**Background**

A brand that sells pool equipment online wants a corded robotic pool cleaner that drives on tracks. It scrubs the floor and walls of private pools and collects leaves and sand. Owners empty it after each cycle, and most returns in this trade follow leaks, worn tracks or damage in the post. The maker is an injection moulder with a small metal shop. Its moulds open straight, with straight slides only, and assembly is by hand, without gluing.

**Goals**

- Clean a pool of 10 x 5 m, 2 m deep, in a two-hour cycle, steering itself.
- Climb the walls, and rest on the floor when its pump is off.
- Filter 15 cubic metres of water an hour.
- Hold 1 kg of wet debris, and be emptied from above without tools.
- Let the owner change a track with one screwdriver.
- Cost no more than 120 US dollars to make, for a shop price near 450.

**Constraints**

- Volume: 150,000 a year.
- Size: within 480 x 430 x 290 mm, cable aside. Mass: at most 7 kg.
- Supply: the brand's poolside unit gives 28 V DC and 120 W through a 15.2 m floating two-core cable, 6.5 mm thick. It comes with an angled M12 plug moulded on. The unit holds the switch and timer.
- Electrical parts protected to IP68 at 2 m depth, in chlorinated water and strong sun.
- Carried by hand with water still inside: 100 N at the grip. Owners also haul it in by the cable, with up to 100 N.
- Fingers must not reach the running pump, from the basket side or from the outlet.
- It must survive a 0.8 m drop in its carton.

**Design reasoning**

**Covering the pool on 120 W**

1. **Speed and width.** Floor and walls come to 110 m². A 252 mm brush at 11.9 m/min sweeps 0.252 x 11.9 x 120 = 360 m² in a cycle, over three passes. That leaves room for overlap and turns.

2. **Two track motors, not three motors or one.** One motor for both tracks saves a gearmotor but cannot turn the cleaner on the spot in a corner. So each track has its own 36 mm planetary gearmotor, 110 rpm and 0.75 N m. A third motor for the brush would add another 300 g and another sealed shaft, against the cost aim. The brush therefore takes its drive from the left front wheel.

3. **Gears inside the wheels.** Each front wheel carries a 69-tooth ring of module 1.5, driven by a 20-tooth pinion. The ratio of 3.45 gives 32 rpm and, after losses, 2.3 N m, or 2.3 / 0.0594 = 39 N at the track. The left motor also turns the brush, which takes an estimated 0.4 N m. That leaves (2.3 - 0.4 x 3.45) / 0.0594 = 15 N there. Grip on a wall is under 6 N, so the motors are not the limit. The brush's gear has 20 teeth too, so the brush tips run at 2.2 times track speed, sweeping dirt back to the inlet.

**One path for the water**

4. **Basket on top, pump in front.** A bag under the hull would be simpler, but the owner would have to turn over 6 kg of dripping machine. The basket lifts straight out under a hinged lid instead. A pump behind it would need a second sealed box, since the track motors must sit by the front wheels. Pump, motors and board share one box ahead of the basket.

5. **The route.** Water enters a 150 x 36 mm slot in the floor, lifts a rubber flap and crosses the basket's mesh. An axial impeller, 60 mm across in a 61 mm shroud, drives it through an elbow into the lid. Lid and inner panel form the exhaust duct, and the jet leaves upward at the tail, pressing the tracks on the wall.

6. **Pump motor.** A brushed 52 mm motor gives 0.2 N m at 2,800 rpm, and the impeller with its seal needs an estimated 0.195. It draws 24 V x 3 A = 72 W and the tracks 2 x 24 x 0.7 = 34 W, so 106 W of the 120 W are used. The estimated flow is about 14 m³/h. Pump power rises with the cube of flow, so 15 m³/h would need some 17 W more than now and exceed the supply.

**Keeping the motors dry**

7. **The box.** Box and cover are PP with 30% glass, ribbed against water pressure. A 3 mm O-ring cord in a 2.3 mm groove is squeezed by 23%, under 14 screws. Three shafts leave through twin-lip seals. Each drive shaft runs in a 6801 bearing, on a 12 mm seat; its seal land is 10 mm, so the bearing passes it without scratching.

8. **Less side load at the seals.** The pinion floats on the shaft's flats and runs in its own bush in the side plate. The tooth force is 0.75 / 0.015 = 50 N, and the bush, which the teeth overhang, takes about 50 x 46 / 32 = 72 N. The teeth's overhang still loads the shaft's end with about 50 x 14 / 32 = 22 N, which the bearing beside the seal carries.

9. **Drop.** The 840 g pump motor hangs from the cover. A ring on the box floor surrounds its foot with 0.3 mm clearance, so a knock cannot swing it far.

**Tracks, grip and trim**

10. **Running gear.** TPU tracks, 33 mm wide, run on acetal wheels with plastic bushes on 10 mm stainless shoulder screws. Water lubricates them, which saves bearings and seals. Tracks are moulded 6 mm short and stretched on, so there is no tensioner. Snap caps hold them and pry off with a screwdriver.

11. **Weight under water.** At 6.26 kg and an estimated 5.55 litres displaced, the cleaner weighs 7 N submerged. The cable's float takes about 2.7 N of it. A foam float high in the nose helps to right the machine.

12. **Carrying.** The deck has a hand pocket that runs on under its front rim, so no handle sticks out in the carton. Shell, deck and lid are ASA for sunlight; the chassis, mostly shaded by the shell, is ABS.

**Cable and electronics**

13. The cable lies sideways in a slit in deck and grommet with its plug on. A clamp with two pairs of teeth squeezes it from 6.5 to 5.2 mm ahead of the plug. One board beside the pump motor drives all three motors. Inside the cleaner, no cable crosses a moving joint. There is no swivel, for cost, so the controller must balance left and right turns.

**How each piece is made**

- Injection moulding: shell, deck, lid, panel, latch, chassis, side plates, wheels, caps, tracks, gears, impeller, guard, duct, cable clamp, basket and filter frames. Walls carry draft, and side holes need slides.
- Motor box and cover: injection moulded. The box's bearing and seal seats are then bored, since draft would spoil them.
- Brush: an extruded PP core, sawn to length, with twenty keyed TPE rings. Each ring draws straight from a plain two-part mould.
- Flaps and grommet: EPDM, pressed. Floats: closed-cell foam, moulded.
- Control board: FR4, placed and soldered.
- Motor bracket: stamped from 2 mm galvanised steel. Latch springs: stamped from stainless.
- Shafts: stainless 316, turned and milled; output shafts are also ground at land and seat.
- Mesh: die cut and welded to its frames.
- Bought: motors, bearings, seals, bushes, O-rings, connectors, pins, screws, nuts, washers, spacers, the cable clip and the desiccant.

**Order of assembly**

1. Peg the drain flap to the chassis. Fit the left side plate, the brush, then the right side plate.
2. Put board, bracket with gearmotors, output shafts and seals into the box. Screw the bracket's foot down last.
3. Fit the pump motor and socket to the cover, plug in, close and leak-test. Add impeller, guard and duct.
4. Lower the unit into the chassis, slide both pinions on from outside, then screw it down.
5. Fit brush gear, wheels, tracks and caps.
6. Join deck, shell and nose float, plug and clamp the cable, and screw the shell on from below.
7. Pin on the finished lid and drop in the basket.

For service, the basket and tracks come off first. The brush needs one front wheel and a side plate removed.

**Check against the brief**

- Coverage: met by arithmetic at today's track speed, 360 m² for 110 m²; steering to be tested.
- Wall climbing: to be tested. Jet and inlet press with an estimated 14 N, which at a friction of 0.4 holds 5.6 N against about 4.3 N of weight. The margin is small.
- Resting on the floor: to be tested, on the same estimate of weight.
- Flow of 15 m³/h: missed, at an estimated 14. The pump motor has almost no torque to spare, and the controller must slow it when the basket clogs. Before release the motor must become one of about 0.25 N m at 3,000 rpm, a tenth above the estimated need of 0.195 x (15/14)² = 0.224, and the tracks must run slower to free its 17 W, half of their 34. Whether it fits the box, which leaves today's motor about 1 mm in front and behind, whether a sweep of 360 / 2 = 180 m² at most still covers the pool, and what a heavier motor takes from the small margin on the wall, has to be worked out. The model still has today's pump motor and track speed.
- Debris of 1 kg, emptied from above without tools: layout met, with about 2.8 litres in the basket, a hand latch and a floor that swings open; basket load to be tested.
- Track change with a screwdriver: met; both caps on a side have an 8 mm notch for the blade, and the track then slides off outward. Brush change is not as easy; that is the price of trapping it between the side plates.
- Size: met, 436 x 385 x about 257 mm within 480 x 430 x 290. Mass: met, 6.26 kg of at most 7.
- Supply: not yet shown in steady running. The motors' ratings take 106 W, which leaves 14 W for cable and board; their loss has to be worked out from the cable's core size and the board's circuit. With both tracks at their 1.5 A limit it would take 24 x (3 + 2 x 1.5) = 144 W, so the controller must slow the pump then; to be tested.
- IP68 at 2 m: to be tested. The three lip seals are the parts that wear.
- Chlorinated water and sun: not shown. The acetal wheels and gears and the partly exposed ABS side plates need stabilised grades, proven by ageing tests.
- Lift of 100 N: the front pair of deck screws takes about 45 to 50 N each; to be tested.
- Cable pull of 100 N: to be tested.
- Fingers: on the basket side, the guard's gaps are at most 7.3 mm. On the outlet side, the vanes leave wider gaps behind the elbow; to be tested with a jointed probe.
- Drop: to be tested.
- Cost: not costed, so the limit of 120 US dollars stays open until bought parts, moulding and hand assembly are priced before release. The shared box, plain bushes, moulded gears and gear-driven brush serve it.
- Volume: moulding and stamping suit 150,000 a year.

design.py (build123d, millimetres) builds the pieces and their assembly, and ends with product, the parts list, where each made piece names the folder of its shop programs. Its other words: bodies: what moves as one, the first standing still; joins: how the copies of a body hold; joints: a tree, each at 0 in the pose drawn; stops: copies that meet at the end of a range; couples: gears, screws, belts and cables; rolls: how it runs on the floor; cables: drawn only; order: each copy with the way it comes from, and how far; show: about six seconds of the product at work; comes_out: pulls right out; slack: loose by nature, but captive; along: threaded on before the wire is fixed; bends: pressed aside as the other moves; limbs: a latch, tab or flap that bends as part of its piece; carries: the load of its use; yearly: how many are made in a year; spec: the ratings, loads, sizes and flows of such a product; drives: what moves each axis; tools: tool points with their payload. Part 1 of 4:

FILE: design.py
"""Corded, tracked pool cleaner. x runs across, y rearward from the front axle, z up from the floor."""
import functools
import math

from build123d import *


# ---------------------------------------------------------------- sizes
DRAFT, FINE_DRAFT = 1, 0.6  # on walls and bosses; on ribs and teeth
SKIN = 2.5  # wall of the blue covers
SHUT_DRAFT = 4  # where the halves of a mould shut on each other
COVE, ROOT_R = 1.5, 1  # inside corners between walls, with a wall more outside; roots of the side plates' rim, ribs and bosses
PIN_D, PIN_L, PIN_RUN, PIN_TIGHT = 3, 10, 3.25, 2.98  # ISO 8745 grooved pins and ISO 8752 spring pins, and their holes
PILOT = {2.9: 2.3, 3.5: 2.7, 4.2: 3.3}  # for thread-forming screws
CLEAR = {2.9: 3.3, 3.5: 4, 4.2: 4.8}

# Tracks and wheels. Their own z points outboard from the plane x = TRACK_X.
WHEELBASE, TRACK_X, TRACK_W = 330, 156, 33
TRACK_TEETH, FRONT_TEETH, REAR_TEETH = 98, 38, 23
TRACK_LAND, TRACK_BACK, TRACK_RIDGE = -0.5, 3, 5.5  # from the pitch line
TOOTH_ROOT, TOOTH_TIP, TOOTH_DEPTH = 5.6, 4, 3
RIDGE_ROOT, RIDGE_TIP = 6.5, 3
PITCH = 10
for _ in range(8):  # the pitch that closes the loop
    FRONT_R, REAR_R = (n * PITCH / (2 * math.pi) for n in (FRONT_TEETH, REAR_TEETH))
    FALL = 2 * math.atan((FRONT_R - REAR_R) / WHEELBASE)  # slope of the upper run
    PITCH = (2 * WHEELBASE + FRONT_R * (math.pi + FALL) + REAR_R * (math.pi - FALL)) / TRACK_TEETH
LOOP_BASE = WHEELBASE - 3  # a track is moulded 6 shorter than its path; stretched on, each run pulls 18 N
LOOP_FALL = 2 * math.atan((FRONT_R - REAR_R) / LOOP_BASE)
LOOP_PITCH = (2 * LOOP_BASE + FRONT_R * (math.pi + LOOP_FALL) + REAR_R * (math.pi - LOOP_FALL)) / TRACK_TEETH
FRONT_AXLE, REAR_AXLE = (0, FRONT_R + TRACK_RIDGE), (WHEELBASE, REAR_R + TRACK_RIDGE)  # y, z
WHEEL_FACES, WHEEL_WEB, WHEEL_RIM = (0.5, 33.7), (17, 19.6), 2.2
AXLE_D, AXLE_L, AXLE_BUSH_OD, AXLE_BUSH_L, HUB_D = 10, 25, 12, 7, 17.5
AXLE_SEAT, AXLE_LAND, AXLE_BOSS_D, AXLE_BOSS_END = 15, 6, 18.6, -23  # the axle's shoulder goes through a close land of the side plate, and seats on its nut
FRONT_CAP_D, REAR_CAP_D, CAP_T, CAP_DOME = 120, 73, 2.1, 0.8
CAP_LEGS, CAP_LEG_R, CAP_LEG_T, CAP_LEG_W, CAP_BARB, CAP_NOTCH = 4, 18, 1.8, 10, 0.7, (8, 4, 0.6)

# Gears: a ring and a drive pinion in each front wheel, and the brush gear in the left one
MODULE, RING_TEETH, PINION_TEETH, BACKLASH, GEAR_FACES = 1.5, 69, 20, 0.3, (1.5, 13.5)
GEAR_RATIO, GEAR_CENTRES = RING_TEETH / PINION_TEETH, MODULE * (RING_TEETH - PINION_TEETH) / 2
SHAFT_D, SHAFT_FLATS, MOTOR_FLAT = 8, 5.5, 7  # across the two flats that drive each gear; at the gearmotor's flat
PINION_JOURNAL, PINION_END_X, PINION_PLAY, PINION_SLEEVE_D = 14, 111.5, 0.25, 19.8

# Brush
BRUSH_D, BRUSH_L, BRUSH_ROWS, BRUSH_RINGS, BRUSH_SLIT = 75, 252, 24, 20, 1.5
BRUSH_CORE_D, BRUSH_SLEEVE, BRUSH_FIN, BRUSH_SLIT_R = 40, 2.5, (1.9, 1.1), 27
BRUSH_KEYS, BRUSH_KEY, CROSS_HEX, CROSS_HEX_X = 3, (4.6, 2.4), 8, 145.1
BRUSH_PITCH = BRUSH_L / BRUSH_RINGS
BRUSH_PRESS = 0.2  # the floor bends the fins so far, with under 1 N, so that the tracks keep the nose's weight
BRUSH_ANGLE = 180 + math.degrees(math.asin((FRONT_AXLE[1] - BRUSH_D / 2 + BRUSH_PRESS) / GEAR_CENTRES))
DRIVE_ANGLE = 71  # where the pinion stands in its ring
BRUSH_AXIS, DRIVE_AXIS = ((GEAR_CENTRES * math.cos(math.radians(a)), FRONT_AXLE[1] + GEAR_CENTRES * math.sin(math.radians(a))) for a in (BRUSH_ANGLE, DRIVE_ANGLE))

# Side plates, in the wheels' frame
SIDE_WEB, SIDE_FLANGE, SIDE_FRONT_R, SIDE_REAR_R = (-4.4, -1.6), -10, 58.5, 35.5
SKIRT_BOTTOM, SKIRT_OUT, SKIRT_PANEL, SKIRT_KNEE, SKIRT_STEP = 13, 10, 4, 46, (232, 36)
SIDE_RIBS, SKIRT_EDGE = (46, 70), 3.8
SIDE_SCREWS, SIDE_DOWEL, DOWEL_D = [(34, 98), (34, 34), (252, 59), (267, 59)], (160, 80), 6
TOWER_D, TOWER_FLOOR, TAIL_Y, TAIL_DEPTH = 14, 3, (195, 235), -27.5  # screw towers; the rim and ribs deepen toward the rear axle
CROSS_END, CROSS_FLAT, CROSS_JOURNAL, CROSS_CHAMFER = TRACK_X + GEAR_FACES[1], TRACK_X + SIDE_WEB[1] + 1.2, SHAFT_D - 0.15, 0.6

# Chassis tub
TUB_X, TUB_FRONT, TUB_REAR, TUB_FLOOR, TUB_WALL, TUB_CORNERS = 126.5, -24, 294, 14, 3, (34, 22)
TUB_RIM, TUB_ARCH = -62, BRUSH_D / 2 + 3  # its flange below the shell's rim; the arch over the brush
TUB_SLOPE = ((264, TUB_FLOOR), (295, 46))  # the face that carries the drain grid
TUB_FLUTES = range(210, 276, 6)
NICHE_X, NICHE_Y = 110, (47, 91)  # the shelves that carry the motor unit
PAD_R, PAD_DEPTH, PAD_WALL, PAD_HANGS = 4.6, 16, 2.3, 80  # pads for the side plates' screws; above that height they hang from the flange
INLET_X, INLET_Y, INLET_TOP = 75, (129, 165), 34
DRAIN_WINDOWS, DRAIN_PITCH, DRAIN_W, DRAIN_Y = 8, 23, 18, (270, 287)
DRAIN_PEGS, FLAP_T, PEG_D = [(x, 257) for x in (-75, -25, 25, 75)], 1.5, 4

# Shell, deck and lid are drawn on the shell's rim, which rises toward the tail
TOP = Location((0, 0, 201), (6.6, 0, 0))
# An oblong: y front, y rear, half width, fullness in front, fullness behind, y of the widest place
SHELL_ROWS = {0: (-26, 281, 126.5, 3, 3.5, 60), -65: (-43, 340, 163, 3.7, 3, 90), -130: (-53, 356, 169, 5, 3.2, 127)}
SHELL_WALL, SHELL_TOP, REBATE = 2.8, 4.3, -2
SHELL_LEDGE, SHELL_RAMP = 1.6, (78, 245.4, 13, 22)  # the chassis flange seals on the ledge; x, y, length and depth of the ramps that lead the basket out
SHELL_HEM = [(-90, 76), (-25, 77), (-16, 113), (1, 133), (26, 137), (90, 128), (150, 121), (187, 134), (228, 146), (275, 155), (317, 161), (420, 168)]
SHELL_SHELF = [(240, 0), (256, -9.5)]  # the rim drops behind the lid
SHELL_SCREWS = [(s * x, y) for x, y in ((140.5, 104), (60, 306)) for s in (-1, 1)]
COVER = (-22, 257, 122.3, 3, 4.2, 60)  # outline of deck and lid
OPENING = (-7, 253.5, 118.5, 3, 4.2, 60)
CROWN_X, CROWN_Y, CROWN_EDGE, CROWN_RISE = 124, (-24, 275), 1.5, (0, 19, 26, 32, 0)
SEAM_Y, SEAM, DECK_REAR, FLANGE_DROP = 88, 0.6, 99, SKIN + 0.2
DECK_NOTCH, DECK_RELIEF = (49.5, 90), (100, 95.6)  # half width and y of the cuts in its flange for the pump duct and for the lid's panel
POCKET_X, POCKET_FRONT, POCKET_REAR, POCKET_FLOOR = 83, (10, 2), (44, 30), -32  # y at the ends and in the middle
GRIP_X, GRIP_Y, GRIP_LIP = 47, (-17, 11), -5  # the pocket runs on under the deck's front rim, behind a lip
TONGUE = [(50, SEAM_Y + SEAM), (43.5, 60)]  # half width and y of its root and its tip
RECESS_FLOOR = [(20, -1.5), (58, -1.5), (67, 7.5), (77, 13), (110, 16.5)]
GROMMET_AT, GROMMET_SEAT, GROMMET_D, GROMMET_HOLE, CABLE_D = (104, 54), 3, 27, 15, 6.5
DECK_SCREWS, DECK_FRONT_SCREWS = [(s * 109, 93.3) for s in (-1, 1)], [(s * 60, -8) for s in (-1, 1)]
DECK_CUP = -9  # floor of the shell's cups under the deck's front bosses
NOSE_PEGS, NOSE_PEG, NOSE_Z, NOSE_REAR = [(s * 74, 72) for s in (-1, 1)], (8, -30), (-7, -60), 85  # the float under the deck; its pegs' size and end
LID_HINGE, LID_OPEN = (260.3, -4), 110
HINGE_RIB, HINGE_RIB_T, HINGE_RIB_Z = ((55, 255.5), (52, 310)), 1.8, (-11, -34)  # a rib ties each hinge lug to the rear wall, and carries the open lid's stop
HINGE_RIB_SIDE = [(255.8, -10), (257, -19, 3), (282, -32, 20), (315, -32), (315, -10)]
# The swell down the lid's middle, which sweeps up to the outlet's lip. y: its rise over the crown in the middle and at the shoulders, x of the shoulders and of the foot
SWELL_ROWS = {50: (0, 0, 42, 54), 70: (0, 0, 42, 54), 90: (0, 0, 42, 54), 110: (0.5, 1, 43, 55), 130: (1.5, 3, 44, 56), 150: (2, 4.5, 45, 57), 170: (2, 4.5, 46, 58),
              190: (2.5, 4.5, 46, 59), 210: (4, 5.5, 47, 61), 230: (9, 9.5, 47, 63), 250: (20, 18, 47, 65), 270: (35, 30, 47, 67), 290: (52, 44, 47, 69)}
TAIL_X, TAIL_ROOT, TAIL_END, TAIL_FOOT, TAIL_NOTCH, TAIL_SLOPE, LIP_R = 52, 254, 280.3, -10, 280.6, 42, 3.8  # the lid's tail falls away behind the lip, into a notch of the shell
OUTLET_X, OUTLET_Y, VANE_T, VANE_DEPTH = 45.5, (247.5, 273), 1.8, 5  # the jet leaves through the tail's slope
PANEL_Z, PANEL_T, PANEL_DRAFT, PANEL_EDGE, DUCT_X = -16, 2.2, 12, 5, 49
PANEL_PLAN = [(104, 98.4, 20), (102, 172, 60), (91, 237, 18)]  # x, y, corner radius
MOUTH_X, MOUTH_Z, MOUTH_CORNER, MOUTH_LEAN, MOUTH_GAP = 45, (-11.8, 9.4), 3, 4, 0.1  # a window in the panel's front wall, which leans so that the lid shuts onto the pump duct
MOUTH = Location((0, PANEL_PLAN[0][1], PANEL_Z), (MOUTH_LEAN, 0, 0))
PANEL_SCREWS, PANEL_SEAT = [(s * 61.5, y) for y in (138, 199) for s in (-1, 1)], -12
CHUTE, CHUTE_SIDES = [(236, PANEL_Z, 30), (263, -11.5, 14), (276, 2)], (257.5, 5)  # its floor turns the stream upward; where its sides end, and their lean
PANEL_RIBS, PANEL_BOW, CHUTE_RIBS = [(201, 47), (210, 58), (219, 72)], 7, (238, 246, 255)  # y and half width of the bowed ribs
BAND_X, BAND_Y, BAND_SUNK, BAND_BEVEL = 44, (103, 198), 1.2, 55  # the sunk band down the panel's middle
# The waisted dish in that band: a scoop that narrows from the mouth, and an oval bowl behind it. y: half width, depth
SCOOP_ROWS = {94: (50, 4.5), 106: (43, 4.5), 118: (32, 4), 130: (27.5, 3.2), 142: (27, 2.6), 154: (27, 2)}
BOWL_ROWS, DIMPLE_Y = {118: (8, 1), 130: (23, 4.6), 142: (33, 6.2), 154: (39, 6.8), 166: (41, 6.8), 178: (39, 6), 190: (30, 4), 202: (14, 1)}, 178
LATCH_PIVOT, LATCH_X, LATCH_SWING, LATCH_PLATE = (60.5, 10.5), 41, 12, [(37, 10), (58.5, 18.4)]  # the plate's rear edge stops it on the tongue
LATCH_HOLLOW = (6.5, 8)  # half width and floor of the deck's hollows for tails and springs
LATCH_ARM_X, LATCH_ARM_W, LATCH_TAIL = 24, 10, (70, 11.5, 14.3)  # the tail's end, underside and top
HOOK_X, HOOK_Y, HOOK_CATCH, HOOK_BARB = (37, 41), (51.5, 54.5), 55, 56.8
HOOK_SIDE = [(HOOK_Y[0] - 0.4, 14), (HOOK_Y[0], -7.5), (HOOK_Y[1] - 0.8, -8.5), (HOOK_BARB, -5.5), (HOOK_BARB, -4.8), (HOOK_Y[1], -4.6), (HOOK_Y[1] - 0.3, 15)]
LEAF_T, LEAF_W, LEAF_Y, LEAF_SCREW_Y, LEAF_PRELOAD, LEAF_CORNER, LEAF_HOLE = 0.3, 10, (67.5, 91.5), 87.5, 0.5, 1.5, 3.1

# Basket
BASKET_FRONT, BASKET_REAR, BASKET_CHAMFER = (106, 102), (84, 231), 16  # half width and y at the top
BASKET_Z, BASKET_WALL, BASKET_TAPER, MESH_T = (29.5, 174.5), 2.5, 1.2, 0.3
WINDOW_Z, WINDOW_MID, WINDOW_RIB = (52, 164), 104, 3.5
FILTER_HALF, FILTER_Y, FILTER_Z, FILTER_TAB = {"front": 79, "rear": 66, "side": 44}, 172, sum(WINDOW_Z) / 2, (23, 21, 201.5)  # the panes' half width; the side panels' middle; the pull tab's half widths and top
FILTER_BORDER, FILTER_FLANGE, FILTER_T, FILTER_PLAY, FILTER_BARB = 3, 6.5, 1.3, 0.2, (8, 0.6)  # a panel fills its window, and its flange lies on the wall's inside
BASKET_SCREWS = [(s * x, y) for x, y in ((102, 106), (73.5, 236.6)) for s in (-1, 1)]
CORNER_RIBS = [(94.5, 103.2), (103.2, 113.6)]
RIM_PLAN, RIM_T = [(107.5, 100.5, 5), (85, 241.5, 22)], 2.5
COLLAR_PLAN, COLLAR_T, COLLAR_TABS = [(95, 108.1, 9), (82, 233.4, 5)], 2.2, (136, 206)
HANDLE_PIVOT_Z, HANDLE_W, HANDLE_Y, HANDLE_LEG, HANDLE_REACH, HANDLE_BAR = 188, 16, (101.3, 240.2), 4.4, 103, 7
HANDLE_CORNERS, HANDLE_GROOVE, HANDLE_GROOVE_X, HANDLE_WEBS = (14, 20), 2.4, 2.7, range(123, 216, 13)
FLOOR_Z, FLOOR_HINGE, FLOOR_LUG_X, KNUCKLE_X, KNUCKLE_FOOT = (27, BASKET_Z[0]), (232.3, 32.8), (60, 64.4), (55.3, 59.7), 16
KNUCKLE_TAIL, KNUCKLE_KEEL = 9, (59, 7)  # its reach behind the pin; length and depth of the rib that runs forward from it under the floor
CHIMNEY_TOP, CHIMNEY_MOUTH, INLET_PEGS = 70, (INLET_X - 0.5, 135.5, INLET_Y[1] + 1), [(x, 131.5) for x in (-60, -20, 20, 60)]
CATCH_X, CATCH_Y, CATCH_BARB, CATCH_PLAY, CATCH_GRIP = 12, (102.4, 104.2), (6, 106.1, 42.3), 0.2, 18
FINGER_X, FINGER_Y, FINGER_TOP, FINGER_WALL, FINGER_FRAME = 10, 118, 77, 2, 6.5  # a closed pocket for the fingertip behind the catch

# Sealed motor unit
BOX_X, BOX_Y, BOX_TOP, BOX_WALL, BOX_CORNER = 95, (-10.5, 89.5), 122, 3, 12
BOX_SHELF, BOX_FLOOR, BOX_WELL = 74, 21, (33, 28)  # floor under the gearmotors; under the pump motor, and how far that reaches in x and y
BOX_RIBS, BOX_RIB_FOOT, HUB_RING = (-64, -21.5, 21.5), 38, (24, 32.5)  # ribs on the rear wall; bore and top of the ring that steadies the pump motor
BOX_FLANGE, BOX_FLANGE_Z, GROOVE, CORD = 10.7, 116.7, (0.5, -3.3, 2.3), 3
BOX_SCREWS = [(x, y) for x in (-86, -43, 0, 43, 86) for y in (BOX_Y[0] - 7, BOX_Y[1] + 7)] + [(s * (BOX_X + 7), y) for s in (-1, 1) for y in (38, 69)]
BOX_MOUNTS = [(s * 118, y) for s in (-1, 1) for y in (57, 81)]
SEAL_OD, SEAL_W, SEAL_X, SEAL_BOSS_X, SEAL_LAND = 22, 7, 101.3, 110, 10  # twin-lip seals: 10 x 22 x 7 on the drives, 8 x 22 x 7 on the pump
BEARING_D, BEARING_OD, BEARING_W = 12, 21, 5  # 6801
SEAT_GRIP = 0.05  # the bored seats are so much smaller, to grip in warm plastic; the moulded one twice as much
COVER_T, COVER_BOSS, COVER_RIB, COVER_RIB_X = 3, 136, 6, 38
GEARMOTOR_X, GEARMOTOR_D, GEARMOTOR_L, GEARMOTOR_PCD, GEARMOTOR_SPIGOT, GEARMOTOR_SHAFT = 79, 36, (39.5, 30, 7.5), 28, 22, (12, 9)
BRACKET_T, BRACKET_BEND, BRACKET_Z, BRACKET_FOOT = 2, 2, BOX_SHELF + BOX_WALL + 0.6, (44, 74)
BRACKET_Y = (-4.5, 4, 28.5, 46)  # front of the uprights, front of the base, rear of both, end of the foot
BRACKET_SCREWS, BRACKET_CORNER, GEARMOTOR_CLEAR, KEYHOLE_W = [(51, 39), (67, 39)], 3, 3.4, 8.6
OUTPUT_X, OUTPUT_D, OUTPUT_BORE, OUTPUT_FLAT, SET_SCREW_X, SET_SCREW_L = (82, 93.5, 95, 124), (16, 14), 10.5, 12.5, 87, 5
PUMP_AT, PUMP_D, PUMP_L, PUMP_PCD, PUMP_SPIGOT = (0, 58), 52, 88, 40, 22
SLEEVE_D, SLEEVE_CORD, SLEEVE_GROOVE = 6, 1.5, (9.8, 1.15)  # a steel sleeve bears each pump screw; an O-ring 6 x 1.5 lies round it
IMPELLER_D, IMPELLER_Z, IMPELLER_HUB, IMPELLER_SHAFT, BLADES, BLADE_ARC, BLADE_T = 60, (138, 156), 22, (6, 5.2), 3, 92, 2
IMPELLER_SEAT, IMPELLER_BOSS = 142, 11.5  # the pump shaft's shoulder; the boss in the hollow hub
BLADE_RISE, BLADE_CAMBER, BLADE_EDGE = (13, 10.8), (2, 1.3), 0.7  # at root and tip; a blade thins toward both of its edges
SHROUD_D, GUARD_Z, GUARD_BARS, GUARD_BAR, GUARD_CURB = 61, (125.3, 142, 155.5, 158), 22, (2.4, 2.1), 2.5
GRILLE_R, GRILLE_Z, GRILLE_T = (6.5, 11), (156.8, 161), 1.6
GUIDE_VANES, GUIDE_LEAN, SHROUD_LIP = 12, (52, 33), 2  # the vanes' feet lean with the swirl at root and tip; the radius of the shroud's bell mouth
GUIDE_EXIT, GUIDE_RAKE, GUIDE_T = 4, 10, (1.3, 1.4, 1.1)  # their lean at the top; their ends lean in, clear of the collar; their width at foot, middle and top
GUIDE_TOP, GUIDE_LOW_TOP = 172, 163  # they grow so high toward the shroud, and under the duct's low front
FAIRING_X, FAIRING_Y, FAIRING_R, FAIRING_T = 45.5, (88.8, 96.4), 7, 2  # a curved wall that leads the stream round the duct's sill
GUARD_SCREWS = [(s * 54.5, y) for s in (-1, 1) for y in (36, 82)]
ELBOW_X, ELBOW_T, ELBOW_MOUTH, ELBOW_DENT_Y = 48, 2, (44.6, 200.6, 220.8), 90.1  # the mouth's half width, sill and head
ELBOW_SIDE = [(23.5, 158), (23.7, 167.5), (37.6, 170.5, 1), (38.3, 194.5, 8), (60.5, 197.5, 1), (68.3, 213.3, 6), (76.9, 219.7, 6), (98.2, 224), (99.4, 158)]
BOARD_AT, BOARD_SIZE, BOARD_HOLES = (-59.5, 58, 36), (57, 50, 1.6), [(sx * 24.3, sy * 20.8) for sx in (-1, 1) for sy in (-1, 1)]
BOARD_CORNER, BOARD_PLUGS = 7, {"supply": (-22.5, -3), "pump": (22.5, -3), "left drive": (10.3, -20.5), "right drive": (-10.3, -20.5)}
SOCKET_AT, CLIP_Y, CLIP_X, CLIP_REACH = (-70, 58), 7, -20, 11
CLAMP_X, CLAMP_PITCH, CLAMP_SPAN, CLAMP_GAP, CLAMP_Z, CLAMP_T = 42, 8, 16, 5.2, 137.5, 3  # two pairs of teeth squeeze the cable by a fifth

DESICCANT_AT, DESICCANT_SIZE = (46, 66), (10, 30, 44.6)

FLOAT_D, FLOAT_ENDS = 67, ((230, 34, 154), (285, -54, 62))


# ---------------------------------------------------------------- shapes that many pieces share
def lean(height, degrees=DRAFT):
    return abs(height) * math.tan(math.radians(degrees))


def polar(r, degrees, centre=(0, 0)):
    return centre[0] + r * math.cos(math.radians(degrees)), centre[1] + r * math.sin(math.radians(degrees))


def spot(place, *xyz):
    return [round(v, 3) for v in (place * Pos(*xyz)).position]


def both_sides(half):
    """A symmetric plan, anticlockwise, from its right half listed front to rear."""
    return [*half, *((-p[0], *p[1:]) for p in reversed(half))]


def oblong(x0, x1, y0, y1, r=0):
    return [(x0, y0, r), (x1, y0, r), (x1, y1, r), (x0, y1, r)]


def outline(corners, inset=0.0, z=0.0):
    """A closed wire through corners (x, y, radius), moved inward by inset."""
    spots = [Vector(p[0], p[1], z) for p in corners]
    turn = math.copysign(1, sum(a.cross(b).Z for a, b in zip(spots, spots[1:] + spots[:1])))
    arcs = []
    for k, corner in enumerate(corners):
        a, b = (spots[k] - spots[k - 1]).normalized(), (spots[(k + 1) % len(spots)] - spots[k]).normalized()
        na, nb = Vector(-a.Y, a.X) * turn, Vector(-b.Y, b.X) * turn
        tip = spots[k] + (na + nb) * (inset / (1 + na.dot(nb)))
        if len(corner) < 3 or not corner[2]:
            arcs.append([tip])
            continue
        r = max(corner[2] - inset * math.copysign(1, a.cross(b).Z * turn), 0.3)
        half = math.acos(a.dot(b)) / 2
        arcs.append([tip - a * (r * math.tan(half)), tip + (b - a).normalized() * (r / math.cos(half) - r), tip + b * (r * math.tan(half))])
    edges = []
    for arc, after in zip(arcs, arcs[1:] + arcs[:1]):
        if len(arc) == 3:
            edges.append(Edge.make_three_point_arc(*arc))
        edges.append(Edge.make_line(arc[-1], after[0]))
    return Wire(edges)


def drafted(corners, z0, z1, draft=DRAFT, inset=0.0):
    """A prism with that plan at z0, which narrows toward z1 by the draft."""
    if not draft:
        return Solid.extrude(Face(outline(corners, inset, z0)), (0, 0, z1 - z0))
    return Solid.make_loft([outline(corners, inset, z0), outline(corners, inset + lean(z1 - z0, draft), z1)], ruled=True)


def post(d, z0, z1, draft=DRAFT):
    """A round boss or core pin, d across at z0, which narrows toward z1 by the draft."""
    plane = Plane((0, 0, z0), z_dir=(0, 0, z1 - z0))
    return Solid.make_cone(d / 2, d / 2 - lean(z1 - z0, draft), abs(z1 - z0), plane) if draft else Solid.make_cylinder(d / 2, abs(z1 - z0), plane)


def hole(d, z0, z1, lead=0.4):
    """A straight hole with a lead-in at its mouth, z0."""
    way = math.copysign(1, z1 - z0)
    return turned([(0, z0), (d / 2 + lead, z0), (d / 2, z0 + way * lead), (d / 2, z1), (0, z1)])


def deep_pilot(size, z0, z1):
    """A drafted pilot hole, at its size halfway along the screw."""
    way, r = math.copysign(1, z1 - z0), PILOT[size] / 2 + 0.07
    return turned([(0, z0), (r + 0.3, z0), (r, z0 + way * 0.3), (r - lean(z1 - z0, 0.7), z1), (0, z1)])


def across(side_view, x0, x1, inset=0.0):
    """A side view (y, z, radius), drawn out along x."""
    return Plane.YZ * drafted(side_view, x0, x1, 0, inset)


def lengthwise(front_view, y0, y1, inset=0.0):
    """A front view (x, z, radius), drawn out along y."""
    return Plane.XZ * drafted(front_view, -y0, -y1, 0, inset)


def rod_x(d, at, x0, x1):
    return Plane.YZ * (Pos(*at) * post(d, x0, x1, 0))


def block(x0, x1, y0, y1, z0, z1):
    return drafted(oblong(min(x0, x1), max(x0, x1), y0, y1), z0, z1, 0)


def turned(profile):
    """A half section (r, z, radius), revolved about z."""
    return Solid.revolve(Plane.XZ * Face(outline(profile)), 360, Axis.Z)


def rib(a, b, t, z0, z1):
    """A drafted rib from a to b in plan, t thick at its root z0."""
    length, angle = math.dist(a, b), math.degrees(math.atan2(b[1] - a[1], b[0] - a[0]))
    return Location((*a, 0), angle) * drafted(oblong(0, length, -t / 2, t / 2), z0, z1, FINE_DRAFT)


def lug(at, r, root, x0, x1):
    """An eye about an axis along x through at (y, z), which stands on the level root."""
    way, foot = math.copysign(1, at[1] - root), r + lean(at[1] - root, 2)
    side = Wire([Edge.make_three_point_arc((at[0] - r, at[1]), (at[0], at[1] + way * r), (at[0] + r, at[1])),
                 *Wire.make_polygon([(at[0] + r, at[1]), (at[0] + foot, root), (at[0] - foot, root), (at[0] - r, at[1])], close=False).edges()])
    x0, x1 = sorted((x0, x1))
    eye = Solid.extrude(Plane.YZ.offset(x0) * Face(side), (x1 - x0, 0, 0))
    return (eye & drafted(oblong(x0, x1, at[0] - 2 * r, at[0] + 2 * r), root, at[1] + way * (r + 1), FINE_DRAFT)).solid()


def d_shape(d, flat, z0, z1):
    """A shaft end or bore with one flat, which faces +x."""
    return (post(d, z0, z1, 0) - block(flat - d / 2, d, -d, d, min(z0, z1) - 1, max(z0, z1) + 1)).solid()


def two_flats(d, across_flats, z0, z1):
    """A shaft end or bore with flats toward +x and -x."""
    return (post(d, z0, z1, 0) & block(-across_flats / 2, across_flats / 2, -d, d, z0, z1)).solid()


def path(spots):
    """A closed wire: a pair of points starts an arc through the second, a single point a line."""
    edges = []
    for spot, after in zip(spots, spots[1:] + spots[:1]):
        curved = len(spot) == 2 and (Vector(spot[1]) - Vector(spot[0])).cross(Vector(after[0]) - Vector(spot[0])).length > 1e-3
        edges.append(Edge.make_three_point_arc(*spot, after[0]) if curved else Edge.make_line(spot[0], after[0]))
    return Wire(edges)


def creases(body, hollow=False):
    """The edges at which two faces of a body meet at an angle: the outside corners, or the hollow ones."""
    faces, found = {}, ShapeList()
    for face in body.faces():
        for edge in face.edges():
            faces.setdefault(edge, []).append(face)
    for edge, pair in faces.items():
        if len(pair) == 2:
            a, b = (face.normal_at(edge @ 0.5) for face in pair)
            if a.get_angle(b) > 20 and body.is_inside(edge @ 0.5 + (a - b).normalized() * 0.05) == hollow:
                found.append(edge)
    return found


# ---------------------------------------------------------------- shell, deck and lid
def ring(row, z, inset=(0, 0, 0)):
    """A rounded oblong at height z, moved inward in front, behind and at the sides."""
    front, rear, half, full_front, full_rear, widest = row
    spots = []
    for k in range(56):
        c, s = polar(1, 90 + k * 360 / 56)
        n, reach = (full_front, widest - front - inset[0]) if s < 0 else (full_rear, rear - inset[1] - widest)
        scale_ = (abs(c) ** n + abs(s) ** n) ** (-1 / n)
        spots.append(((half - inset[2]) * c * scale_, widest + reach * s * scale_, z))
    steps = [0]
    for k in range(56):
        steps.append(steps[-1] + math.hypot(math.cos((k + 0.5) * math.pi / 28), 1.6 * math.sin((k + 0.5) * math.pi / 28) if k < 14 or k >= 42 else 0.75 * math.sin((k + 0.5) * math.pi / 28)))
    return Wire([Edge.make_spline(spots, periodic=True, parameters=steps)])


def ring_prism(row, z0, z1, draft, inset=0.0):
    return Solid.make_loft([ring(row, z0, [inset] * 3), ring(row, z1, [inset + lean(z1 - z0, draft)] * 3)], ruled=True)


def shell_ring(z, wall=0.0):
    """The shell's section at z, on the parabola through its three rows, a wall further in."""
    def row(z):
        t = z / min(SHELL_ROWS)
        return [a * 2 * (t - 0.5) * (t - 1) - b * 4 * t * (t - 1) + c * 2 * t * (t - 0.5) for a, b, c in zip(*SHELL_ROWS.values())]
    return ring(row(z), z, [wall * math.hypot(1, b - a) for a, b in zip(row(z + 0.5)[:3], row(z - 0.5)[:3])])


@functools.cache
def shell_body(wall):
    return Solid.make_loft([shell_ring(z, wall) for z in (3, -30, -63, -96, -130 - wall)])


def above_rim(drop=0.0, shelf_drop=0.0):
    """All that lies above the shell's top, or a little lower."""
    (y0, z0), (y1, z1) = SHELL_SHELF
    return across([(-150, z0 - drop), (y0 - drop / 3, z0 - drop), (y1 - shelf_drop / 3, z1 - shelf_drop), (450, z1 - shelf_drop), (450, 90), (-150, 90)], -260, 260)


def below_hem(rise=0.0):
    """All that lies below the shell's lower edge."""
    radii = (0, 6, 40, 25, 40, 150, 45, 200, 300, 300, 300, 0)
    side = [(y, z, r) for (y, z), r in zip(SHELL_HEM, radii)] + [(480, 168), (480, -80), (-160, -80), (-160, 76)]
    return TOP.inverse() * across(side, -260, 260, -rise)


@functools.cache
def crown(drop=0.0):
    """All that lies under the surface which deck and lid share, or drop lower."""
    rows = [[(x, CROWN_Y[0] + (CROWN_Y[1] - CROWN_Y[0]) * k / 4, CROWN_EDGE - drop + rise * (x == 0) * 2) for k, rise in enumerate(CROWN_RISE)] for x in (-CROWN_X, 0, CROWN_X)]
    return Solid.extrude(Face.make_bezier_surface(rows), (0, 0, -80))


def crown_z(x, y):
    t = (y - CROWN_Y[0]) / (CROWN_Y[1] - CROWN_Y[0])
    return CROWN_EDGE + (1 - (x / CROWN_X) ** 2) * sum(math.comb(4, k) * t ** k * (1 - t) ** (4 - k) * rise for k, rise in enumerate(CROWN_RISE))


LID_LUG_X = (TAIL_X + 0.4, TAIL_X + 5)
LID_PIN_X = (LID_LUG_X[1] - PIN_L, LID_LUG_X[1])


def grip_trough(wall, top=REBATE + 0.2):
    """The finger room under the deck's front rim, or with wall the shell's trough round it."""
    (front, rear), floor = GRIP_Y, POCKET_FLOOR - SKIN - 0.25
    plan = both_sides([(GRIP_X + 2, front, 6), (GRIP_X + 2, rear + (3 if wall else 9))])
    trough = drafted(plan, top, floor - wall, DRAFT, -wall - lean(top - REBATE + 0.2))
    return trough.fillet(COVE + wall, trough.faces().sort_by(Axis.Z)[0].edges())


def make_shell():
    with BuildPart() as shell:
        add(shell_body(0))
        add(above_rim(), mode=Mode.SUBTRACT)
        room = shell_body(SHELL_WALL) - above_rim(SHELL_TOP, SHELL_WALL)
        add(room.fillet(COVE, [edge for edge in creases(room) if edge.length > 1 and edge.bounding_box().max.Z > -20 and edge.geom_type != GeomType.LINE]), mode=Mode.SUBTRACT)
        add(below_hem(), mode=Mode.SUBTRACT)
        seat = shell_ring(TUB_RIM, SHELL_WALL + SHELL_LEDGE)  # for the chassis flange
        add(Solid.make_loft([shell_ring(z, SHELL_WALL / 2) for z in (TUB_RIM, TUB_RIM + 12)], ruled=True) - Solid.make_loft([seat, shell_ring(TUB_RIM + 12, SHELL_WALL - 0.4)], ruled=True))
        # where the rim drops, a curb goes on under the lid's skirt
        add(ring_prism(COVER, REBATE, -12, -2) & above_rim(SHELL_TOP / 2, SHELL_WALL / 2) & block(-130, 130, SHELL_SHELF[0][0] + 2, 270, -20, 0))
        add(ring_prism(COVER, REBATE, 5, -2, -0.4), mode=Mode.SUBTRACT)  # rebate for deck and lid
        add(ring_prism(OPENING, 4, -20, DRAFT, -0.2), mode=Mode.SUBTRACT)
        add(drafted(oblong(-LID_LUG_X[0], LID_LUG_X[0], 235, TAIL_NOTCH), SHELL_SHELF[1][1], -16, -DRAFT), mode=Mode.SUBTRACT)
        add(block(-LID_LUG_X[0], LID_LUG_X[0], 235, 275, SHELL_SHELF[1][1], 5), mode=Mode.SUBTRACT)  # the lid's tail swings through here
        for s in (-1, 1):
            add(lug(LID_HINGE, 3.8, SHELL_SHELF[1][1] - 0.5, s * LID_LUG_X[0], s * LID_LUG_X[1]))
            add(rod_x(PIN_TIGHT, LID_HINGE, s * TAIL_X, s * (LID_LUG_X[1] + 1)), mode=Mode.SUBTRACT)
            add(rib(*((s * x, y) for x, y in HINGE_RIB), HINGE_RIB_T, *HINGE_RIB_Z) & across(HINGE_RIB_SIDE, -60, 60) & shell_body(SHELL_WALL / 2))
        x, y, length, depth = SHELL_RAMP
        add([blade([(y, -7), (y + length, -7 - depth), (y + length + 1.5, -7 - depth), (y + length + 2, -10.8), (y + 9, -10.4), (y, -5)], s * x - 1, s * x + 1, -5) for s in (-1, 1)])
        add(grip_trough(SKIN, REBATE - 0.2) - pocket(SKIN + 0.1))  # the floor and front of the finger room
        add(grip_trough(0), mode=Mode.SUBTRACT)
        for x, y in DECK_SCREWS:  # tabs and bosses for the deck
            add(drafted(oblong(*sorted((x - math.copysign(5, x), math.copysign(121, x))), y - 5, y + 5, 2), REBATE, -SHELL_TOP))
            add(Pos(x, y) * post(7.5, -SHELL_TOP, -16))
            add(Pos(x, y) * hole(PILOT[3.5], REBATE, -14), mode=Mode.SUBTRACT)
        with Locations(*DECK_FRONT_SCREWS):
            add(post(11.6, REBATE, DECK_CUP - 2.2, DRAFT))
            add(post(7.4, REBATE, DECK_CUP, DRAFT), mode=Mode.SUBTRACT)
            add(post(CLEAR[2.9], REBATE, DECK_CUP - 3, 0), mode=Mode.SUBTRACT)
        for x, y in SHELL_SCREWS:  # bosses that stand on the chassis flange, tied to the wall
            tie = (x + math.copysign(12, x), y) if y < 200 else (x, y + 22)
            add((Pos(x, y) * post(8.4, TUB_RIM, -12, -0.8) + rib((x, y), tie, 2.2, -12, TUB_RIM + 4)) & shell_body(SHELL_WALL / 2))
            add(Pos(x, y) * deep_pilot(4.2, TUB_RIM, -12) & shell_body(SHELL_WALL - 0.5), mode=Mode.SUBTRACT)
    return shell.part


def pocket(grow=0.0):
    """The deck's carrying pocket, a wall larger with grow."""
    def section(z, inset):
        x, (y0, y1), (y2, y3) = POCKET_X - inset, (y + inset for y in POCKET_FRONT), (y - inset for y in POCKET_REAR)
        plan = Face(path([((-x, y0, z), (0, y1, z)), ((x, y0, z),), ((x, y2, z), (0, y3, z)), ((-x, y2, z),)]))
        return plan.fillet_2d(9 - inset, plan.vertices()).outer_wire()
    body = Solid.make_loft([section(POCKET_FLOOR - grow, 3 - grow), section(30, -1.5 - grow)], ruled=True)
    return body.fillet(5 + grow, body.faces().sort_by(Axis.Z)[0].edges())


def grip_window():
    """The opening in the pocket's front wall; what is left above it is the lip that the fingers hook behind."""
    return drafted(oblong(-GRIP_X, GRIP_X, -10, GRIP_Y[1]), GRIP_LIP, POCKET_FLOOR - 6, -SHUT_DRAFT, lean(POCKET_FLOOR - GRIP_LIP, SHUT_DRAFT))


def latch_hollow(side, grow):
    half, floor = LATCH_HOLLOW
    return drafted(oblong(side * LATCH_ARM_X - half, side * LATCH_ARM_X + half, 64, 106), floor - grow, 35, -3, -grow)


def tongue_recess(grow=0.0):
    """The room for the lid's tongue and the latch, a wall larger with grow."""
    (x0, y0), (x1, y1) = TONGUE
    plan = both_sides([(x1 - 1.2, 24), (x1 - 0.1, y1), (x0 + 1.2, y0 - 5), (x0 + 7, y0 + 0.5), (x0 + 7, 106)])
    room = drafted(plan, -8, 35, -2, -grow) & across([*RECESS_FLOOR, (110, 40), (20, 40)], -80, 80, -grow)
    for s in (-1, 1):  # hollows for the latch's tails and springs
        room += latch_hollow(s, grow)
    return room


@functools.cache
def cover_skin():
    """The crown with its skirt, from which the deck is cut."""
    return (crown() & ring_prism(COVER, REBATE, 40, 2)) - (crown(SKIN) & ring_prism(COVER, REBATE - 3, 40, 2, 2))


def make_deck():
    with BuildPart() as deck:
        add(cover_skin())
        add(block(-130, 130, SEAM_Y, 300, -20, 50), mode=Mode.SUBTRACT)
        # the flange under the lid's front edge
        add((crown(FLANGE_DROP) & drafted(oblong(-116, 116, SEAM_Y - SKIN, DECK_REAR), 30, -10, 0)) - crown(FLANGE_DROP + SKIN))
        add((crown(1) & block(-116, 116, SEAM_Y - SKIN, SEAM_Y, -10, 30)) - crown(4))
        add(pocket(SKIN) & crown(1))
        fillet([edge for edge in creases(deck.part, hollow=True) if abs(edge.center().X) < POCKET_X + 5 and POCKET_FRONT[1] - 5 < edge.center().Y < POCKET_REAR[0]], COVE)  # the cleaner is carried by this corner
        add(tongue_recess(SKIN) & ((crown(1) & block(-130, 130, -30, SEAM_Y, -50, 50)) + (crown(4) & block(-130, 130, SEAM_Y, DECK_REAR, -50, 50))))
        add((Pos(*GROMMET_AT) * post(GROMMET_D + 5.4, GROMMET_SEAT - SKIN, 30, -2)) & crown(1) & ring_prism(COVER, REBATE, 40, 2, 1))
        for x, y in DECK_SCREWS:
            add((Pos(x, y) * post(10.6, REBATE, 20, -DRAFT)) & crown(4))
        for x, y in DECK_FRONT_SCREWS:
            add((Pos(x, y) * post(6.4, DECK_CUP, 20, -DRAFT)) & crown(1))
        for x, y in NOSE_PEGS:
            add((Pos(x, y) * post(NOSE_PEG[0] - 0.3, NOSE_PEG[1], 30, -DRAFT)) & crown(1))
            add(Pos(x, y) * post(NOSE_PEG[0] - 3.4, NOSE_PEG[1], crown_z(x, y) - SKIN - 0.5), mode=Mode.SUBTRACT)
        for s in (-1, 1):  # they close the finger room's sides under the rim
            add(rib((s * (GRIP_X + 3.2), GRIP_Y[0] - 2.2), (s * (GRIP_X + 3.2), POCKET_FRONT[1] + 3), 1.8, 8, REBATE) & crown(1))
        add([pocket(), tongue_recess(), grip_window()], mode=Mode.SUBTRACT)
        add([block(-x, x, y, 110, -10, 40) for x, y in (DECK_NOTCH, DECK_RELIEF)], mode=Mode.SUBTRACT)
        with Locations(GROMMET_AT):
            add([post(GROMMET_D + 0.6, GROMMET_SEAT, 30, -2), post(GROMMET_HOLE, -1, 10, 0)], mode=Mode.SUBTRACT)
            add(drafted(oblong(0, 30, -CABLE_D / 2, CABLE_D / 2), REBATE - 1, 30, -DRAFT), mode=Mode.SUBTRACT)  # the cable comes in by this slot, with its plug on
        with Locations(*DECK_SCREWS):
            add([post(7.2, 0.2, 20, -DRAFT), post(CLEAR[3.5], -5, 5, 0)], mode=Mode.SUBTRACT)
        with Locations(*DECK_FRONT_SCREWS):
            add(deep_pilot(2.9, DECK_CUP, 1.5), mode=Mode.SUBTRACT)
        for s in (-1, 1):  # the latch's hooks catch behind these holes
            add(block(s * (HOOK_X[0] - 0.8), s * (HOOK_X[1] + 0.8), 47, HOOK_CATCH, -6, 0), mode=Mode.SUBTRACT)
    return deck.part


def swell_section(y, drop):
    """The lid's top across at y, or drop lower: the crown, a flank on each side, and the swell between them."""
    middle, side, *places = SWELL_ROWS[y]
    shoulder, foot = (x - drop * side / 40 for x in places)  # a steep flank keeps its wall
    top, edge = crown_z(0, y) - drop, CROWN_EDGE - drop
    bow, camber = (top - edge) / CROWN_X ** 2, (top + middle - crown_z(shoulder, y) + drop - side) / shoulder ** 2
    on_crown = lambda x, along=0: (x + along, top - bow * x * (x + 2 * along))  # a point at x, or along its tangent there
    on_swell = lambda x, along=0: (x + along, top + middle - camber * x * (x + 2 * along))
    third = (foot - shoulder) / 3
    half = [[on_swell(shoulder), on_swell(shoulder, third), on_crown(foot, -third), on_crown(foot)], [on_crown(foot), on_crown(foot, (CROWN_X - foot) / 2), (CROWN_X, edge)]]
    curves = [[(-x, z) for x, z in curve[::-1]] for curve in half[::-1]] + [[on_swell(-shoulder), on_swell(-shoulder, shoulder), on_swell(shoulder)]] + half
    under = Wire.make_polygon([(CROWN_X, y, edge), (CROWN_X, y, -30), (-CROWN_X, y, -30), (-CROWN_X, y, edge)], close=False)
    return Wire([*(Edge.make_bezier(*((x, y, z) for x, z in curve)) for curve in curves), *under.edges()])


def on_slope(y):
    """The point of the tail's slope at y. The slope is the open lid's stop: it lies on the edge of the shell's notch."""
    edge = (TAIL_NOTCH - LID_HINGE[0], SHELL_SHELF[1][1] - LID_HINGE[1])
    stop = polar(math.hypot(*edge), math.degrees(math.atan2(edge[1], edge[0])) + LID_OPEN, LID_HINGE)
    return y, stop[1] - (y - stop[0]) * math.tan(math.radians(TAIL_SLOPE))


@functools.cache
def lid_top(drop=0.0):
    """All that lies under the lid's top and the slope of its tail, or drop lower."""
    side = [(40, -40), (TAIL_END + lean(36), -40), (*on_slope(TAIL_END), 5), on_slope(215), (40, on_slope(215)[1])]
    top = Solid.make_loft([swell_section(y, drop) for y in SWELL_ROWS]) & across(side, -130, 130, drop + 0.15 * (drop > 0))
    return top.fillet(LIP_R - drop, [creases(top).sort_by(Axis.Z)[-1]])


def lid_body(wall):
    """The lid as a solid, or with wall the room in it."""
    under = 3 if wall else 0
    tail = drafted(oblong(-TAIL_X, TAIL_X, TAIL_ROOT - 5 * under, 300), TAIL_FOOT - under, 45, DRAFT, wall)
    return lid_top(wall) & (ring_prism(COVER, REBATE - under, 40, 2, 0.8 * wall) + tail)


def ahead_of_tail():
    """All that lies under the skirt and ahead of the tail's cheeks, whose front edges lean."""
    y = TAIL_ROOT + 1.6
    return across([(-100, REBATE), (y, REBATE), (y + lean(30, 3 * SHUT_DRAFT), REBATE - 30), (-100, REBATE - 30)], -200, 200)


def outlet():
    """The four windows in the tail's slope."""
    (y0, y1), top = OUTLET_Y, on_slope(OUTLET_Y[0])[1]
    mid, gap = (y0 + y1) / 2, VANE_T / 2 - lean(top - on_slope((y0 + y1) / 2)[1], FINE_DRAFT) / 2
    return [drafted(oblong(*sorted((s * gap, s * OUTLET_X)), *span, 2), top + 2, -2, FINE_DRAFT) for s in (-1, 1) for span in ((y0, mid - gap), (mid + gap, y1))]


def lid_plan():
    (x0, y0), (x1, y1) = TONGUE
    return both_sides([(x1, y1, 1.5), (x0, y0, 8), (130, y0), (130, 300)])


def make_lid():
    vane_y = sum(OUTLET_Y) / 2
    with BuildPart() as lid:
        add(lid_body(0) & drafted(lid_plan(), -15, 40, 0))
        add([lid_body(SKIN), ahead_of_tail()], mode=Mode.SUBTRACT)
        add(rib((-OUTLET_X - 0.8, vane_y), (OUTLET_X + 0.8, vane_y), VANE_T - 0.2, on_slope(vane_y)[1] - 2, on_slope(vane_y)[1] - 2 - VANE_DEPTH))  # turns the jet up
        add(outlet(), mode=Mode.SUBTRACT)
        add(rib((-DECK_NOTCH[0], LEAF_SCREW_Y), (DECK_NOTCH[0], LEAF_SCREW_Y), 1.6, 21, LATCH_TAIL[1] + LEAF_PRELOAD + 0.3) & tongue_recess(-0.25) & crown(1))  # shuts the latch's recess off from the pump
        add(rod_x(PIN_RUN, LID_HINGE, -60, 60), mode=Mode.SUBTRACT)
        for x, y in PANEL_SCREWS:
            add((Pos(x, y) * post(7, PANEL_SEAT + PANEL_T, 30, -DRAFT)) & lid_top(1))
            add(Pos(x, y) * deep_pilot(3.5, PANEL_SEAT + PANEL_T, crown_z(x, y) - SKIN - 0.3), mode=Mode.SUBTRACT)
        for s in (-1, 1):  # the latch's lugs, stops and spring seats
            x = s * LATCH_ARM_X
            add(lug(LATCH_PIVOT, 3.4, 16.5, x + s * 5.3, x + s * 9.5) - [block(-60, 60, 50, TONGUE[1][1], 13.2, 20), block(-60, 60, 50, 70, 13, 20) - crown(1)])
            add(rod_x(PIN_TIGHT, LATCH_PIVOT, x + s * 5, x + s * 10), mode=Mode.SUBTRACT)
            add(rib((x - 4, LATCH_TAIL[0] - 1.5), (x + 4, LATCH_TAIL[0] - 1.5), 1.8, 17.2, LATCH_TAIL[2]))
            add((Pos(x, LEAF_SCREW_Y) * post(6.4, LATCH_TAIL[1] + LEAF_PRELOAD, 30, -DRAFT)) & crown(1))
            add(Pos(x, LEAF_SCREW_Y) * hole(PILOT[2.9], LATCH_TAIL[1] + LEAF_PRELOAD, 18.6), mode=Mode.SUBTRACT)
    return lid.part

def panel_dish():
    """The band that is sunk down the panel's middle, with the waisted dish in it; it opens toward the mouth."""
    (y0, y1), rim = BAND_Y, PANEL_Z + BAND_SUNK / 2

    def plan(z):
        inset = lean(z - PANEL_Z, BAND_BEVEL) * math.copysign(1, z - PANEL_Z)
        x, front, rear = BAND_X - inset, y0 + 1.5 * inset, y1 - inset
        return path([((-x, front, z),), ((x, front, z),), ((x, rear, z), (0, rear - PANEL_BOW, z)), ((-x, rear, z),)])

    def hollow(rows):
        return Solid.make_loft([path([((-half, y, rim), (0, y, rim + depth)), ((half, y, rim),), ((half, y, PANEL_Z - 5),), ((-half, y, PANEL_Z - 5),)]) for y, (half, depth) in rows.items()])
    return Solid.make_loft([plan(PANEL_Z - 0.5), plan(PANEL_Z + 9)], ruled=True) & (block(-60, 60, 90, 210, PANEL_Z - 6, PANEL_Z + BAND_SUNK) + hollow(SCOOP_ROWS) + hollow(BOWL_ROWS))


def over_chute(wall):
    """All that lies above the floor of the chute at the panel's tail, or a wall higher."""
    return across([(CHUTE[0][0] - 20, PANEL_Z), *CHUTE, (CHUTE[-1][0] + 3, 40), (CHUTE[0][0] - 20, 40)], -200, 200, wall)


def behind_chute_sides():
    """Here the walls of the lid's tail take over from the chute's."""
    y, degrees = CHUTE_SIDES
    return across([(y + lean(10, degrees), -20), (400, -20), (400, 60), (y - lean(70, degrees), 60)], -200, 200)


@functools.cache
def panel_body(wall):
    """The tray under the lid with the chute at its tail, or with wall the room in it."""
    ((x, y, r), *rest), high = PANEL_PLAN, 35 - PANEL_Z - wall
    flare = lean(high, PANEL_DRAFT)
    top = both_sides([(x, y + flare - lean(high, MOUTH_LEAN), r), *rest])
    tray = Solid.make_loft([outline(both_sides(PANEL_PLAN), 0.9 * wall, PANEL_Z + wall), outline(top, 0.9 * wall - flare, 35)], ruled=True)
    tray = tray.fillet(PANEL_EDGE - wall, tray.faces().sort_by(Axis.Z)[0].edges())
    chute = over_chute(wall) & drafted(oblong(-DUCT_X + wall, DUCT_X - wall, 200, 300), 35, PANEL_Z - 1, FINE_DRAFT)
    return tray + chute - Pos(0, 0, wall) * panel_dish()


def bowed_rib(half, y, bow, t, z0, z1):
    """A cross rib whose middle stands bow further forward than its ends."""
    def plan(t, z):
        return path([((-half, y - t / 2, z), (0, y - bow - t / 2, z)), ((half, y - t / 2, z),), ((half, y + t / 2, z), (0, y - bow + t / 2, z)), ((-half, y + t / 2, z),)])
    return Solid.make_loft([plan(t, z0), plan(t - 2 * lean(z1 - z0), z1)], ruled=True)


def panel_mouth(front):
    """The window in the panel's front wall, from y = front."""
    y = PANEL_PLAN[0][1] + PANEL_EDGE
    return Plane.XZ * drafted(oblong(-MOUTH_X, MOUTH_X, *MOUTH_Z, MOUTH_CORNER), -y, -front, -FINE_DRAFT)


def behind_mouth(gap):
    return MOUTH * block(-70, 70, gap, 60, -30, 60)


def make_lid_panel():
    with BuildPart() as panel:
        add(panel_body(0))
        add(panel_body(PANEL_T), mode=Mode.SUBTRACT)
        add(over_chute(PANEL_T) & behind_chute_sides(), mode=Mode.SUBTRACT)
        for s in (-1, 1):  # walls of the exhaust duct
            x, floor = DUCT_X - 1.6, PANEL_Z + PANEL_T
            half = [(3, floor - 1), (3, floor), (1, floor, 1), (1 - lean(30 - floor, FINE_DRAFT), 30)]
            add(lengthwise([(s * x + u, *rest) for u, *rest in both_sides(half)], 90, 248) & panel_body(1))
        add(panel_mouth(SEAM_Y), mode=Mode.SUBTRACT)
        add(lid_top(SKIN + 0.2), mode=Mode.INTERSECT)
        for y, half in PANEL_RIBS:
            add(bowed_rib(half, y, PANEL_BOW, 1.6, PANEL_Z + 0.5, PANEL_Z - 1.8))
        (y0, z0, _), (y1, z1, _), _ = CHUTE
        for y in CHUTE_RIBS:
            z = z0 + (z1 - z0) * (y - y0) / (y1 - y0)
            add(rib((1.5 - DUCT_X, y), (DUCT_X - 1.5, y), 1.6, z + 1, z - 2.5))
        with Locations(*PANEL_SCREWS):
            add(post(11.6, PANEL_Z + 1, PANEL_SEAT + PANEL_T, 2))
            add([post(7.6, PANEL_Z, PANEL_SEAT, 2), post(CLEAR[3.5], PANEL_Z, 0, 0)], mode=Mode.SUBTRACT)
        with Locations((0, DIMPLE_Y, PANEL_Z + BAND_SUNK / 2 + BOWL_ROWS[DIMPLE_Y][1] - 5.2)):
            Sphere(6, mode=Mode.SUBTRACT)  # dimple
    return panel.part


def latch_plate(drop=0.0):
    """All that lies under the latch's finger plate, or drop lower."""
    (y0, z0), (y1, z1) = LATCH_PLATE
    return across([(y0 - 10, z0 - drop - 10 * (z1 - z0) / (y1 - y0)), (y1, z1 - drop), (y1, -30), (y0 - 10, -30)], -60, 60)


def blade(side_view, x0, x1, root):
    """A side view between x0 and x1, which thins away from the level root."""
    x0, x1 = sorted((x0, x1))
    return across(side_view, x0 - 1, x1 + 1) & (drafted(oblong(x0, x1, 0, 300), root, root + 30, FINE_DRAFT) + drafted(oblong(x0, x1, 0, 300), root, root - 30, FINE_DRAFT))


def make_latch():
    (y0, z0), (y1, z1), (y_tail, under, over) = *LATCH_PLATE, LATCH_TAIL
    plan = both_sides([(LATCH_X - 1.5, y0, 4), (LATCH_X + 0.6, HOOK_Y[1] - 0.3), (HOOK_X[0] - 0.5, HOOK_Y[1] - 0.3), (HOOK_X[0] - 0.5, y1)])  # notched over the barbs
    with BuildPart() as latch:
        add((drafted(plan, 0, 25, 0) & latch_plate()) - latch_plate(2.8))
        for s in (-1, 1):
            x = s * LATCH_ARM_X
            arm = [(51, 14), (55, 11), (57.2, 7.3, 2.5), (63.6, 7.3, 2.5), (64.4, under), (y_tail, under), (y_tail, over), (y1, over - 0.6), (y1, 16.5)]
            add([blade(arm, x + side * 2.6, x + side * LATCH_ARM_W / 2, over) for side in (-1, 1)])  # two cheeks
            add(block(x - 3, x + 3, 64.4, y_tail, under, over - 0.5))  # the tail that the spring presses
            add(rod_x(PIN_RUN, LATCH_PIVOT, x - 6, x + 6), mode=Mode.SUBTRACT)
            add(blade(HOOK_SIDE, s * HOOK_X[0], s * HOOK_X[1], 15))
    return latch.part


def make_latch_spring():
    with BuildPart() as leaf:
        with BuildSketch():
            with Locations((0, sum(LEAF_Y) / 2 - LEAF_SCREW_Y)):
                RectangleRounded(LEAF_W, LEAF_Y[1] - LEAF_Y[0], LEAF_CORNER)
            Circle(LEAF_HOLE / 2, mode=Mode.SUBTRACT)
        extrude(amount=LEAF_T)
    return leaf.part


def make_grommet():
    r, neck = CABLE_D / 2, GROMMET_HOLE / 2
    with BuildPart() as grommet:
        add(turned([(r, 4.5), (GROMMET_D / 2, 4, 1.5), (GROMMET_D / 2, 0), (neck, 0), (neck, -SKIN), (neck + 1.3, -SKIN), (neck + 1.3, -SKIN - 0.6), (neck - 1, -SKIN - 3.5), (r, -SKIN - 3.5)]))
        add(block(0, GROMMET_D, -0.5, 0.5, -10, 10), mode=Mode.SUBTRACT)  # it opens to go round the cable
    return grommet.part


def nose_reliefs():
    """The room in the float's underside for the plug, and for clip and clamp."""
    return [drafted(oblong(x0, x1, y0, y1, 4), z, NOSE_Z[1] - 1, -SHUT_DRAFT) for x0, x1, y0, y1, z in ((-84, -40, 5, 120, -46), (-80, 80, -13, 30, -53))]


def make_nose_float():  # high and forward, it rights the cleaner and lightens its nose
    (top, bottom), (peg, peg_end), duct = NOSE_Z, NOSE_PEG, GUARD_SCREWS[-1][0] + 7.5
    with BuildPart() as foam:
        add(Solid.make_loft([shell_ring(z, SHELL_WALL + 2.2) for z in (top, (top + bottom) / 2, bottom)]))
        add(drafted(oblong(-200, 200, NOSE_REAR, 400), top + 1, bottom - 1, 1.5), mode=Mode.SUBTRACT)
        add(drafted(oblong(-POCKET_X - 3.5, POCKET_X + 3.5, -60, POCKET_REAR[0] + 3.5, 8), POCKET_FLOOR - 2 * SKIN - 0.3, top + 1, -1.5), mode=Mode.SUBTRACT)  # under the carrying pocket
        add(drafted(oblong(-duct, duct, 11, 120, 5), bottom - 1, top + 1, -1.5), mode=Mode.SUBTRACT)  # round the duct and its screws
        add(Pos(*GROMMET_AT) * Rot(0, 0, 214) * drafted(oblong(-7, 62, -7, 7, 6), bottom - 1, top + 1, -1.5), mode=Mode.SUBTRACT)  # the cable's way up
        add(nose_reliefs(), mode=Mode.SUBTRACT)
        with Locations(*NOSE_PEGS):
            add(post(peg - 0.1, top, peg_end - 2), mode=Mode.SUBTRACT)
    return foam.part


def make_cable_float():
    half = math.dist(*FLOAT_ENDS) / 2
    with BuildPart() as egg:
        with BuildSketch(Plane.XZ):
            Ellipse(FLOAT_D / 2, half + 1.5)
            with Locations((CABLE_D / 2 - 0.1, 0)):  # it grips the cable
                Rectangle(FLOAT_D, 2 * half, align=(Align.MIN, Align.CENTER), mode=Mode.INTERSECT)
        revolve(axis=Axis.Z)
    return egg.part


# ---------------------------------------------------------------- chassis and side plates
def tub_plan():
    return both_sides([(TUB_X, TUB_FRONT, TUB_CORNERS[0]), (TUB_X, TUB_REAR, TUB_CORNERS[1])])


def tub_side(z, wall=0.0):
    """x of the tub's side at height z."""
    return TUB_X + lean(z - TUB_FLOOR) - wall


@functools.cache
def tub_body(wall):
    """The tub as a solid, or with wall the room in it; both run on above the flange."""
    r, ((y0, z0), (y1, z1)) = TUB_ARCH + wall, TUB_SLOPE
    foot = polar(r, 2, BRUSH_AXIS)
    arch = path([((-60, BRUSH_AXIS[1] + r),), (polar(r, 90, BRUSH_AXIS), polar(r, 45, BRUSH_AXIS)), (foot,), ((foot[0] + lean(foot[1], 2), 0),), ((-60, 0),)])
    with BuildPart() as body:
        add(drafted(tub_plan(), TUB_FLOOR + wall, 200, -DRAFT, wall - lean(wall)))
        add(Solid.extrude(Plane.YZ.offset(-140) * Face(arch), (280, 0, 0)), mode=Mode.SUBTRACT)
        add(across([(2 * y0 - y1, 2 * z0 - z1), (340, 2 * z0 - z1), (340, z1 + (340 - y1) * (z1 - z0) / (y1 - y0))], -140, 140, -wall), mode=Mode.SUBTRACT)
        for s in (-1, 1):
            niche = drafted(oblong(*sorted((s * NICHE_X, s * 150)), *NICHE_Y, 3), BOX_FLANGE_Z - TUB_WALL + wall, 0, -DRAFT, -wall)
            add(niche.fillet(COVE + wall, niche.faces().sort_by(Axis.Z)[-1].edges()), mode=Mode.SUBTRACT)
        fillet(creases(body.part).filter_by_position(Axis.Z, 0, 190), COVE + TUB_WALL - wall)
    return body.part


def basket_side(y, z):
    """x of the basket's side."""
    (x0, y0), (x1, y1) = BASKET_FRONT, BASKET_REAR
    return x0 + (x1 - x0) * (y - y0) / (y1 - y0) - lean(BASKET_Z[1] - z, BASKET_TAPER) * math.hypot(1, (x1 - x0) / (y1 - y0))


def tub_flange():
    """It shuts the shell from below, and carries it; a cove joins it to the tub."""
    with BuildPart() as flange:
        extrude(Face(TOP * outline(oblong(-200, 200, -100, 400), z=TUB_RIM)), amount=TUB_WALL, dir=(0, 0, -1))
        add(tub_body(0) - TOP * block(-200, 200, -100, 400, TUB_RIM - 1, 60))
        fillet(creases(flange.part, hollow=True), COVE)
        extrude(Face(TOP * shell_ring(TUB_RIM, SHELL_WALL + 0.4)), amount=TUB_WALL + 2 * COVE, dir=(0, 0, -1), mode=Mode.INTERSECT)
        with Locations(*[(TOP * Pos(x, y, TUB_RIM - TUB_WALL / 2)).position for x, y in SHELL_SCREWS]):
            add(post(CLEAR[4.2] + 0.4, -3, 3, 0), mode=Mode.SUBTRACT)
    return flange.part
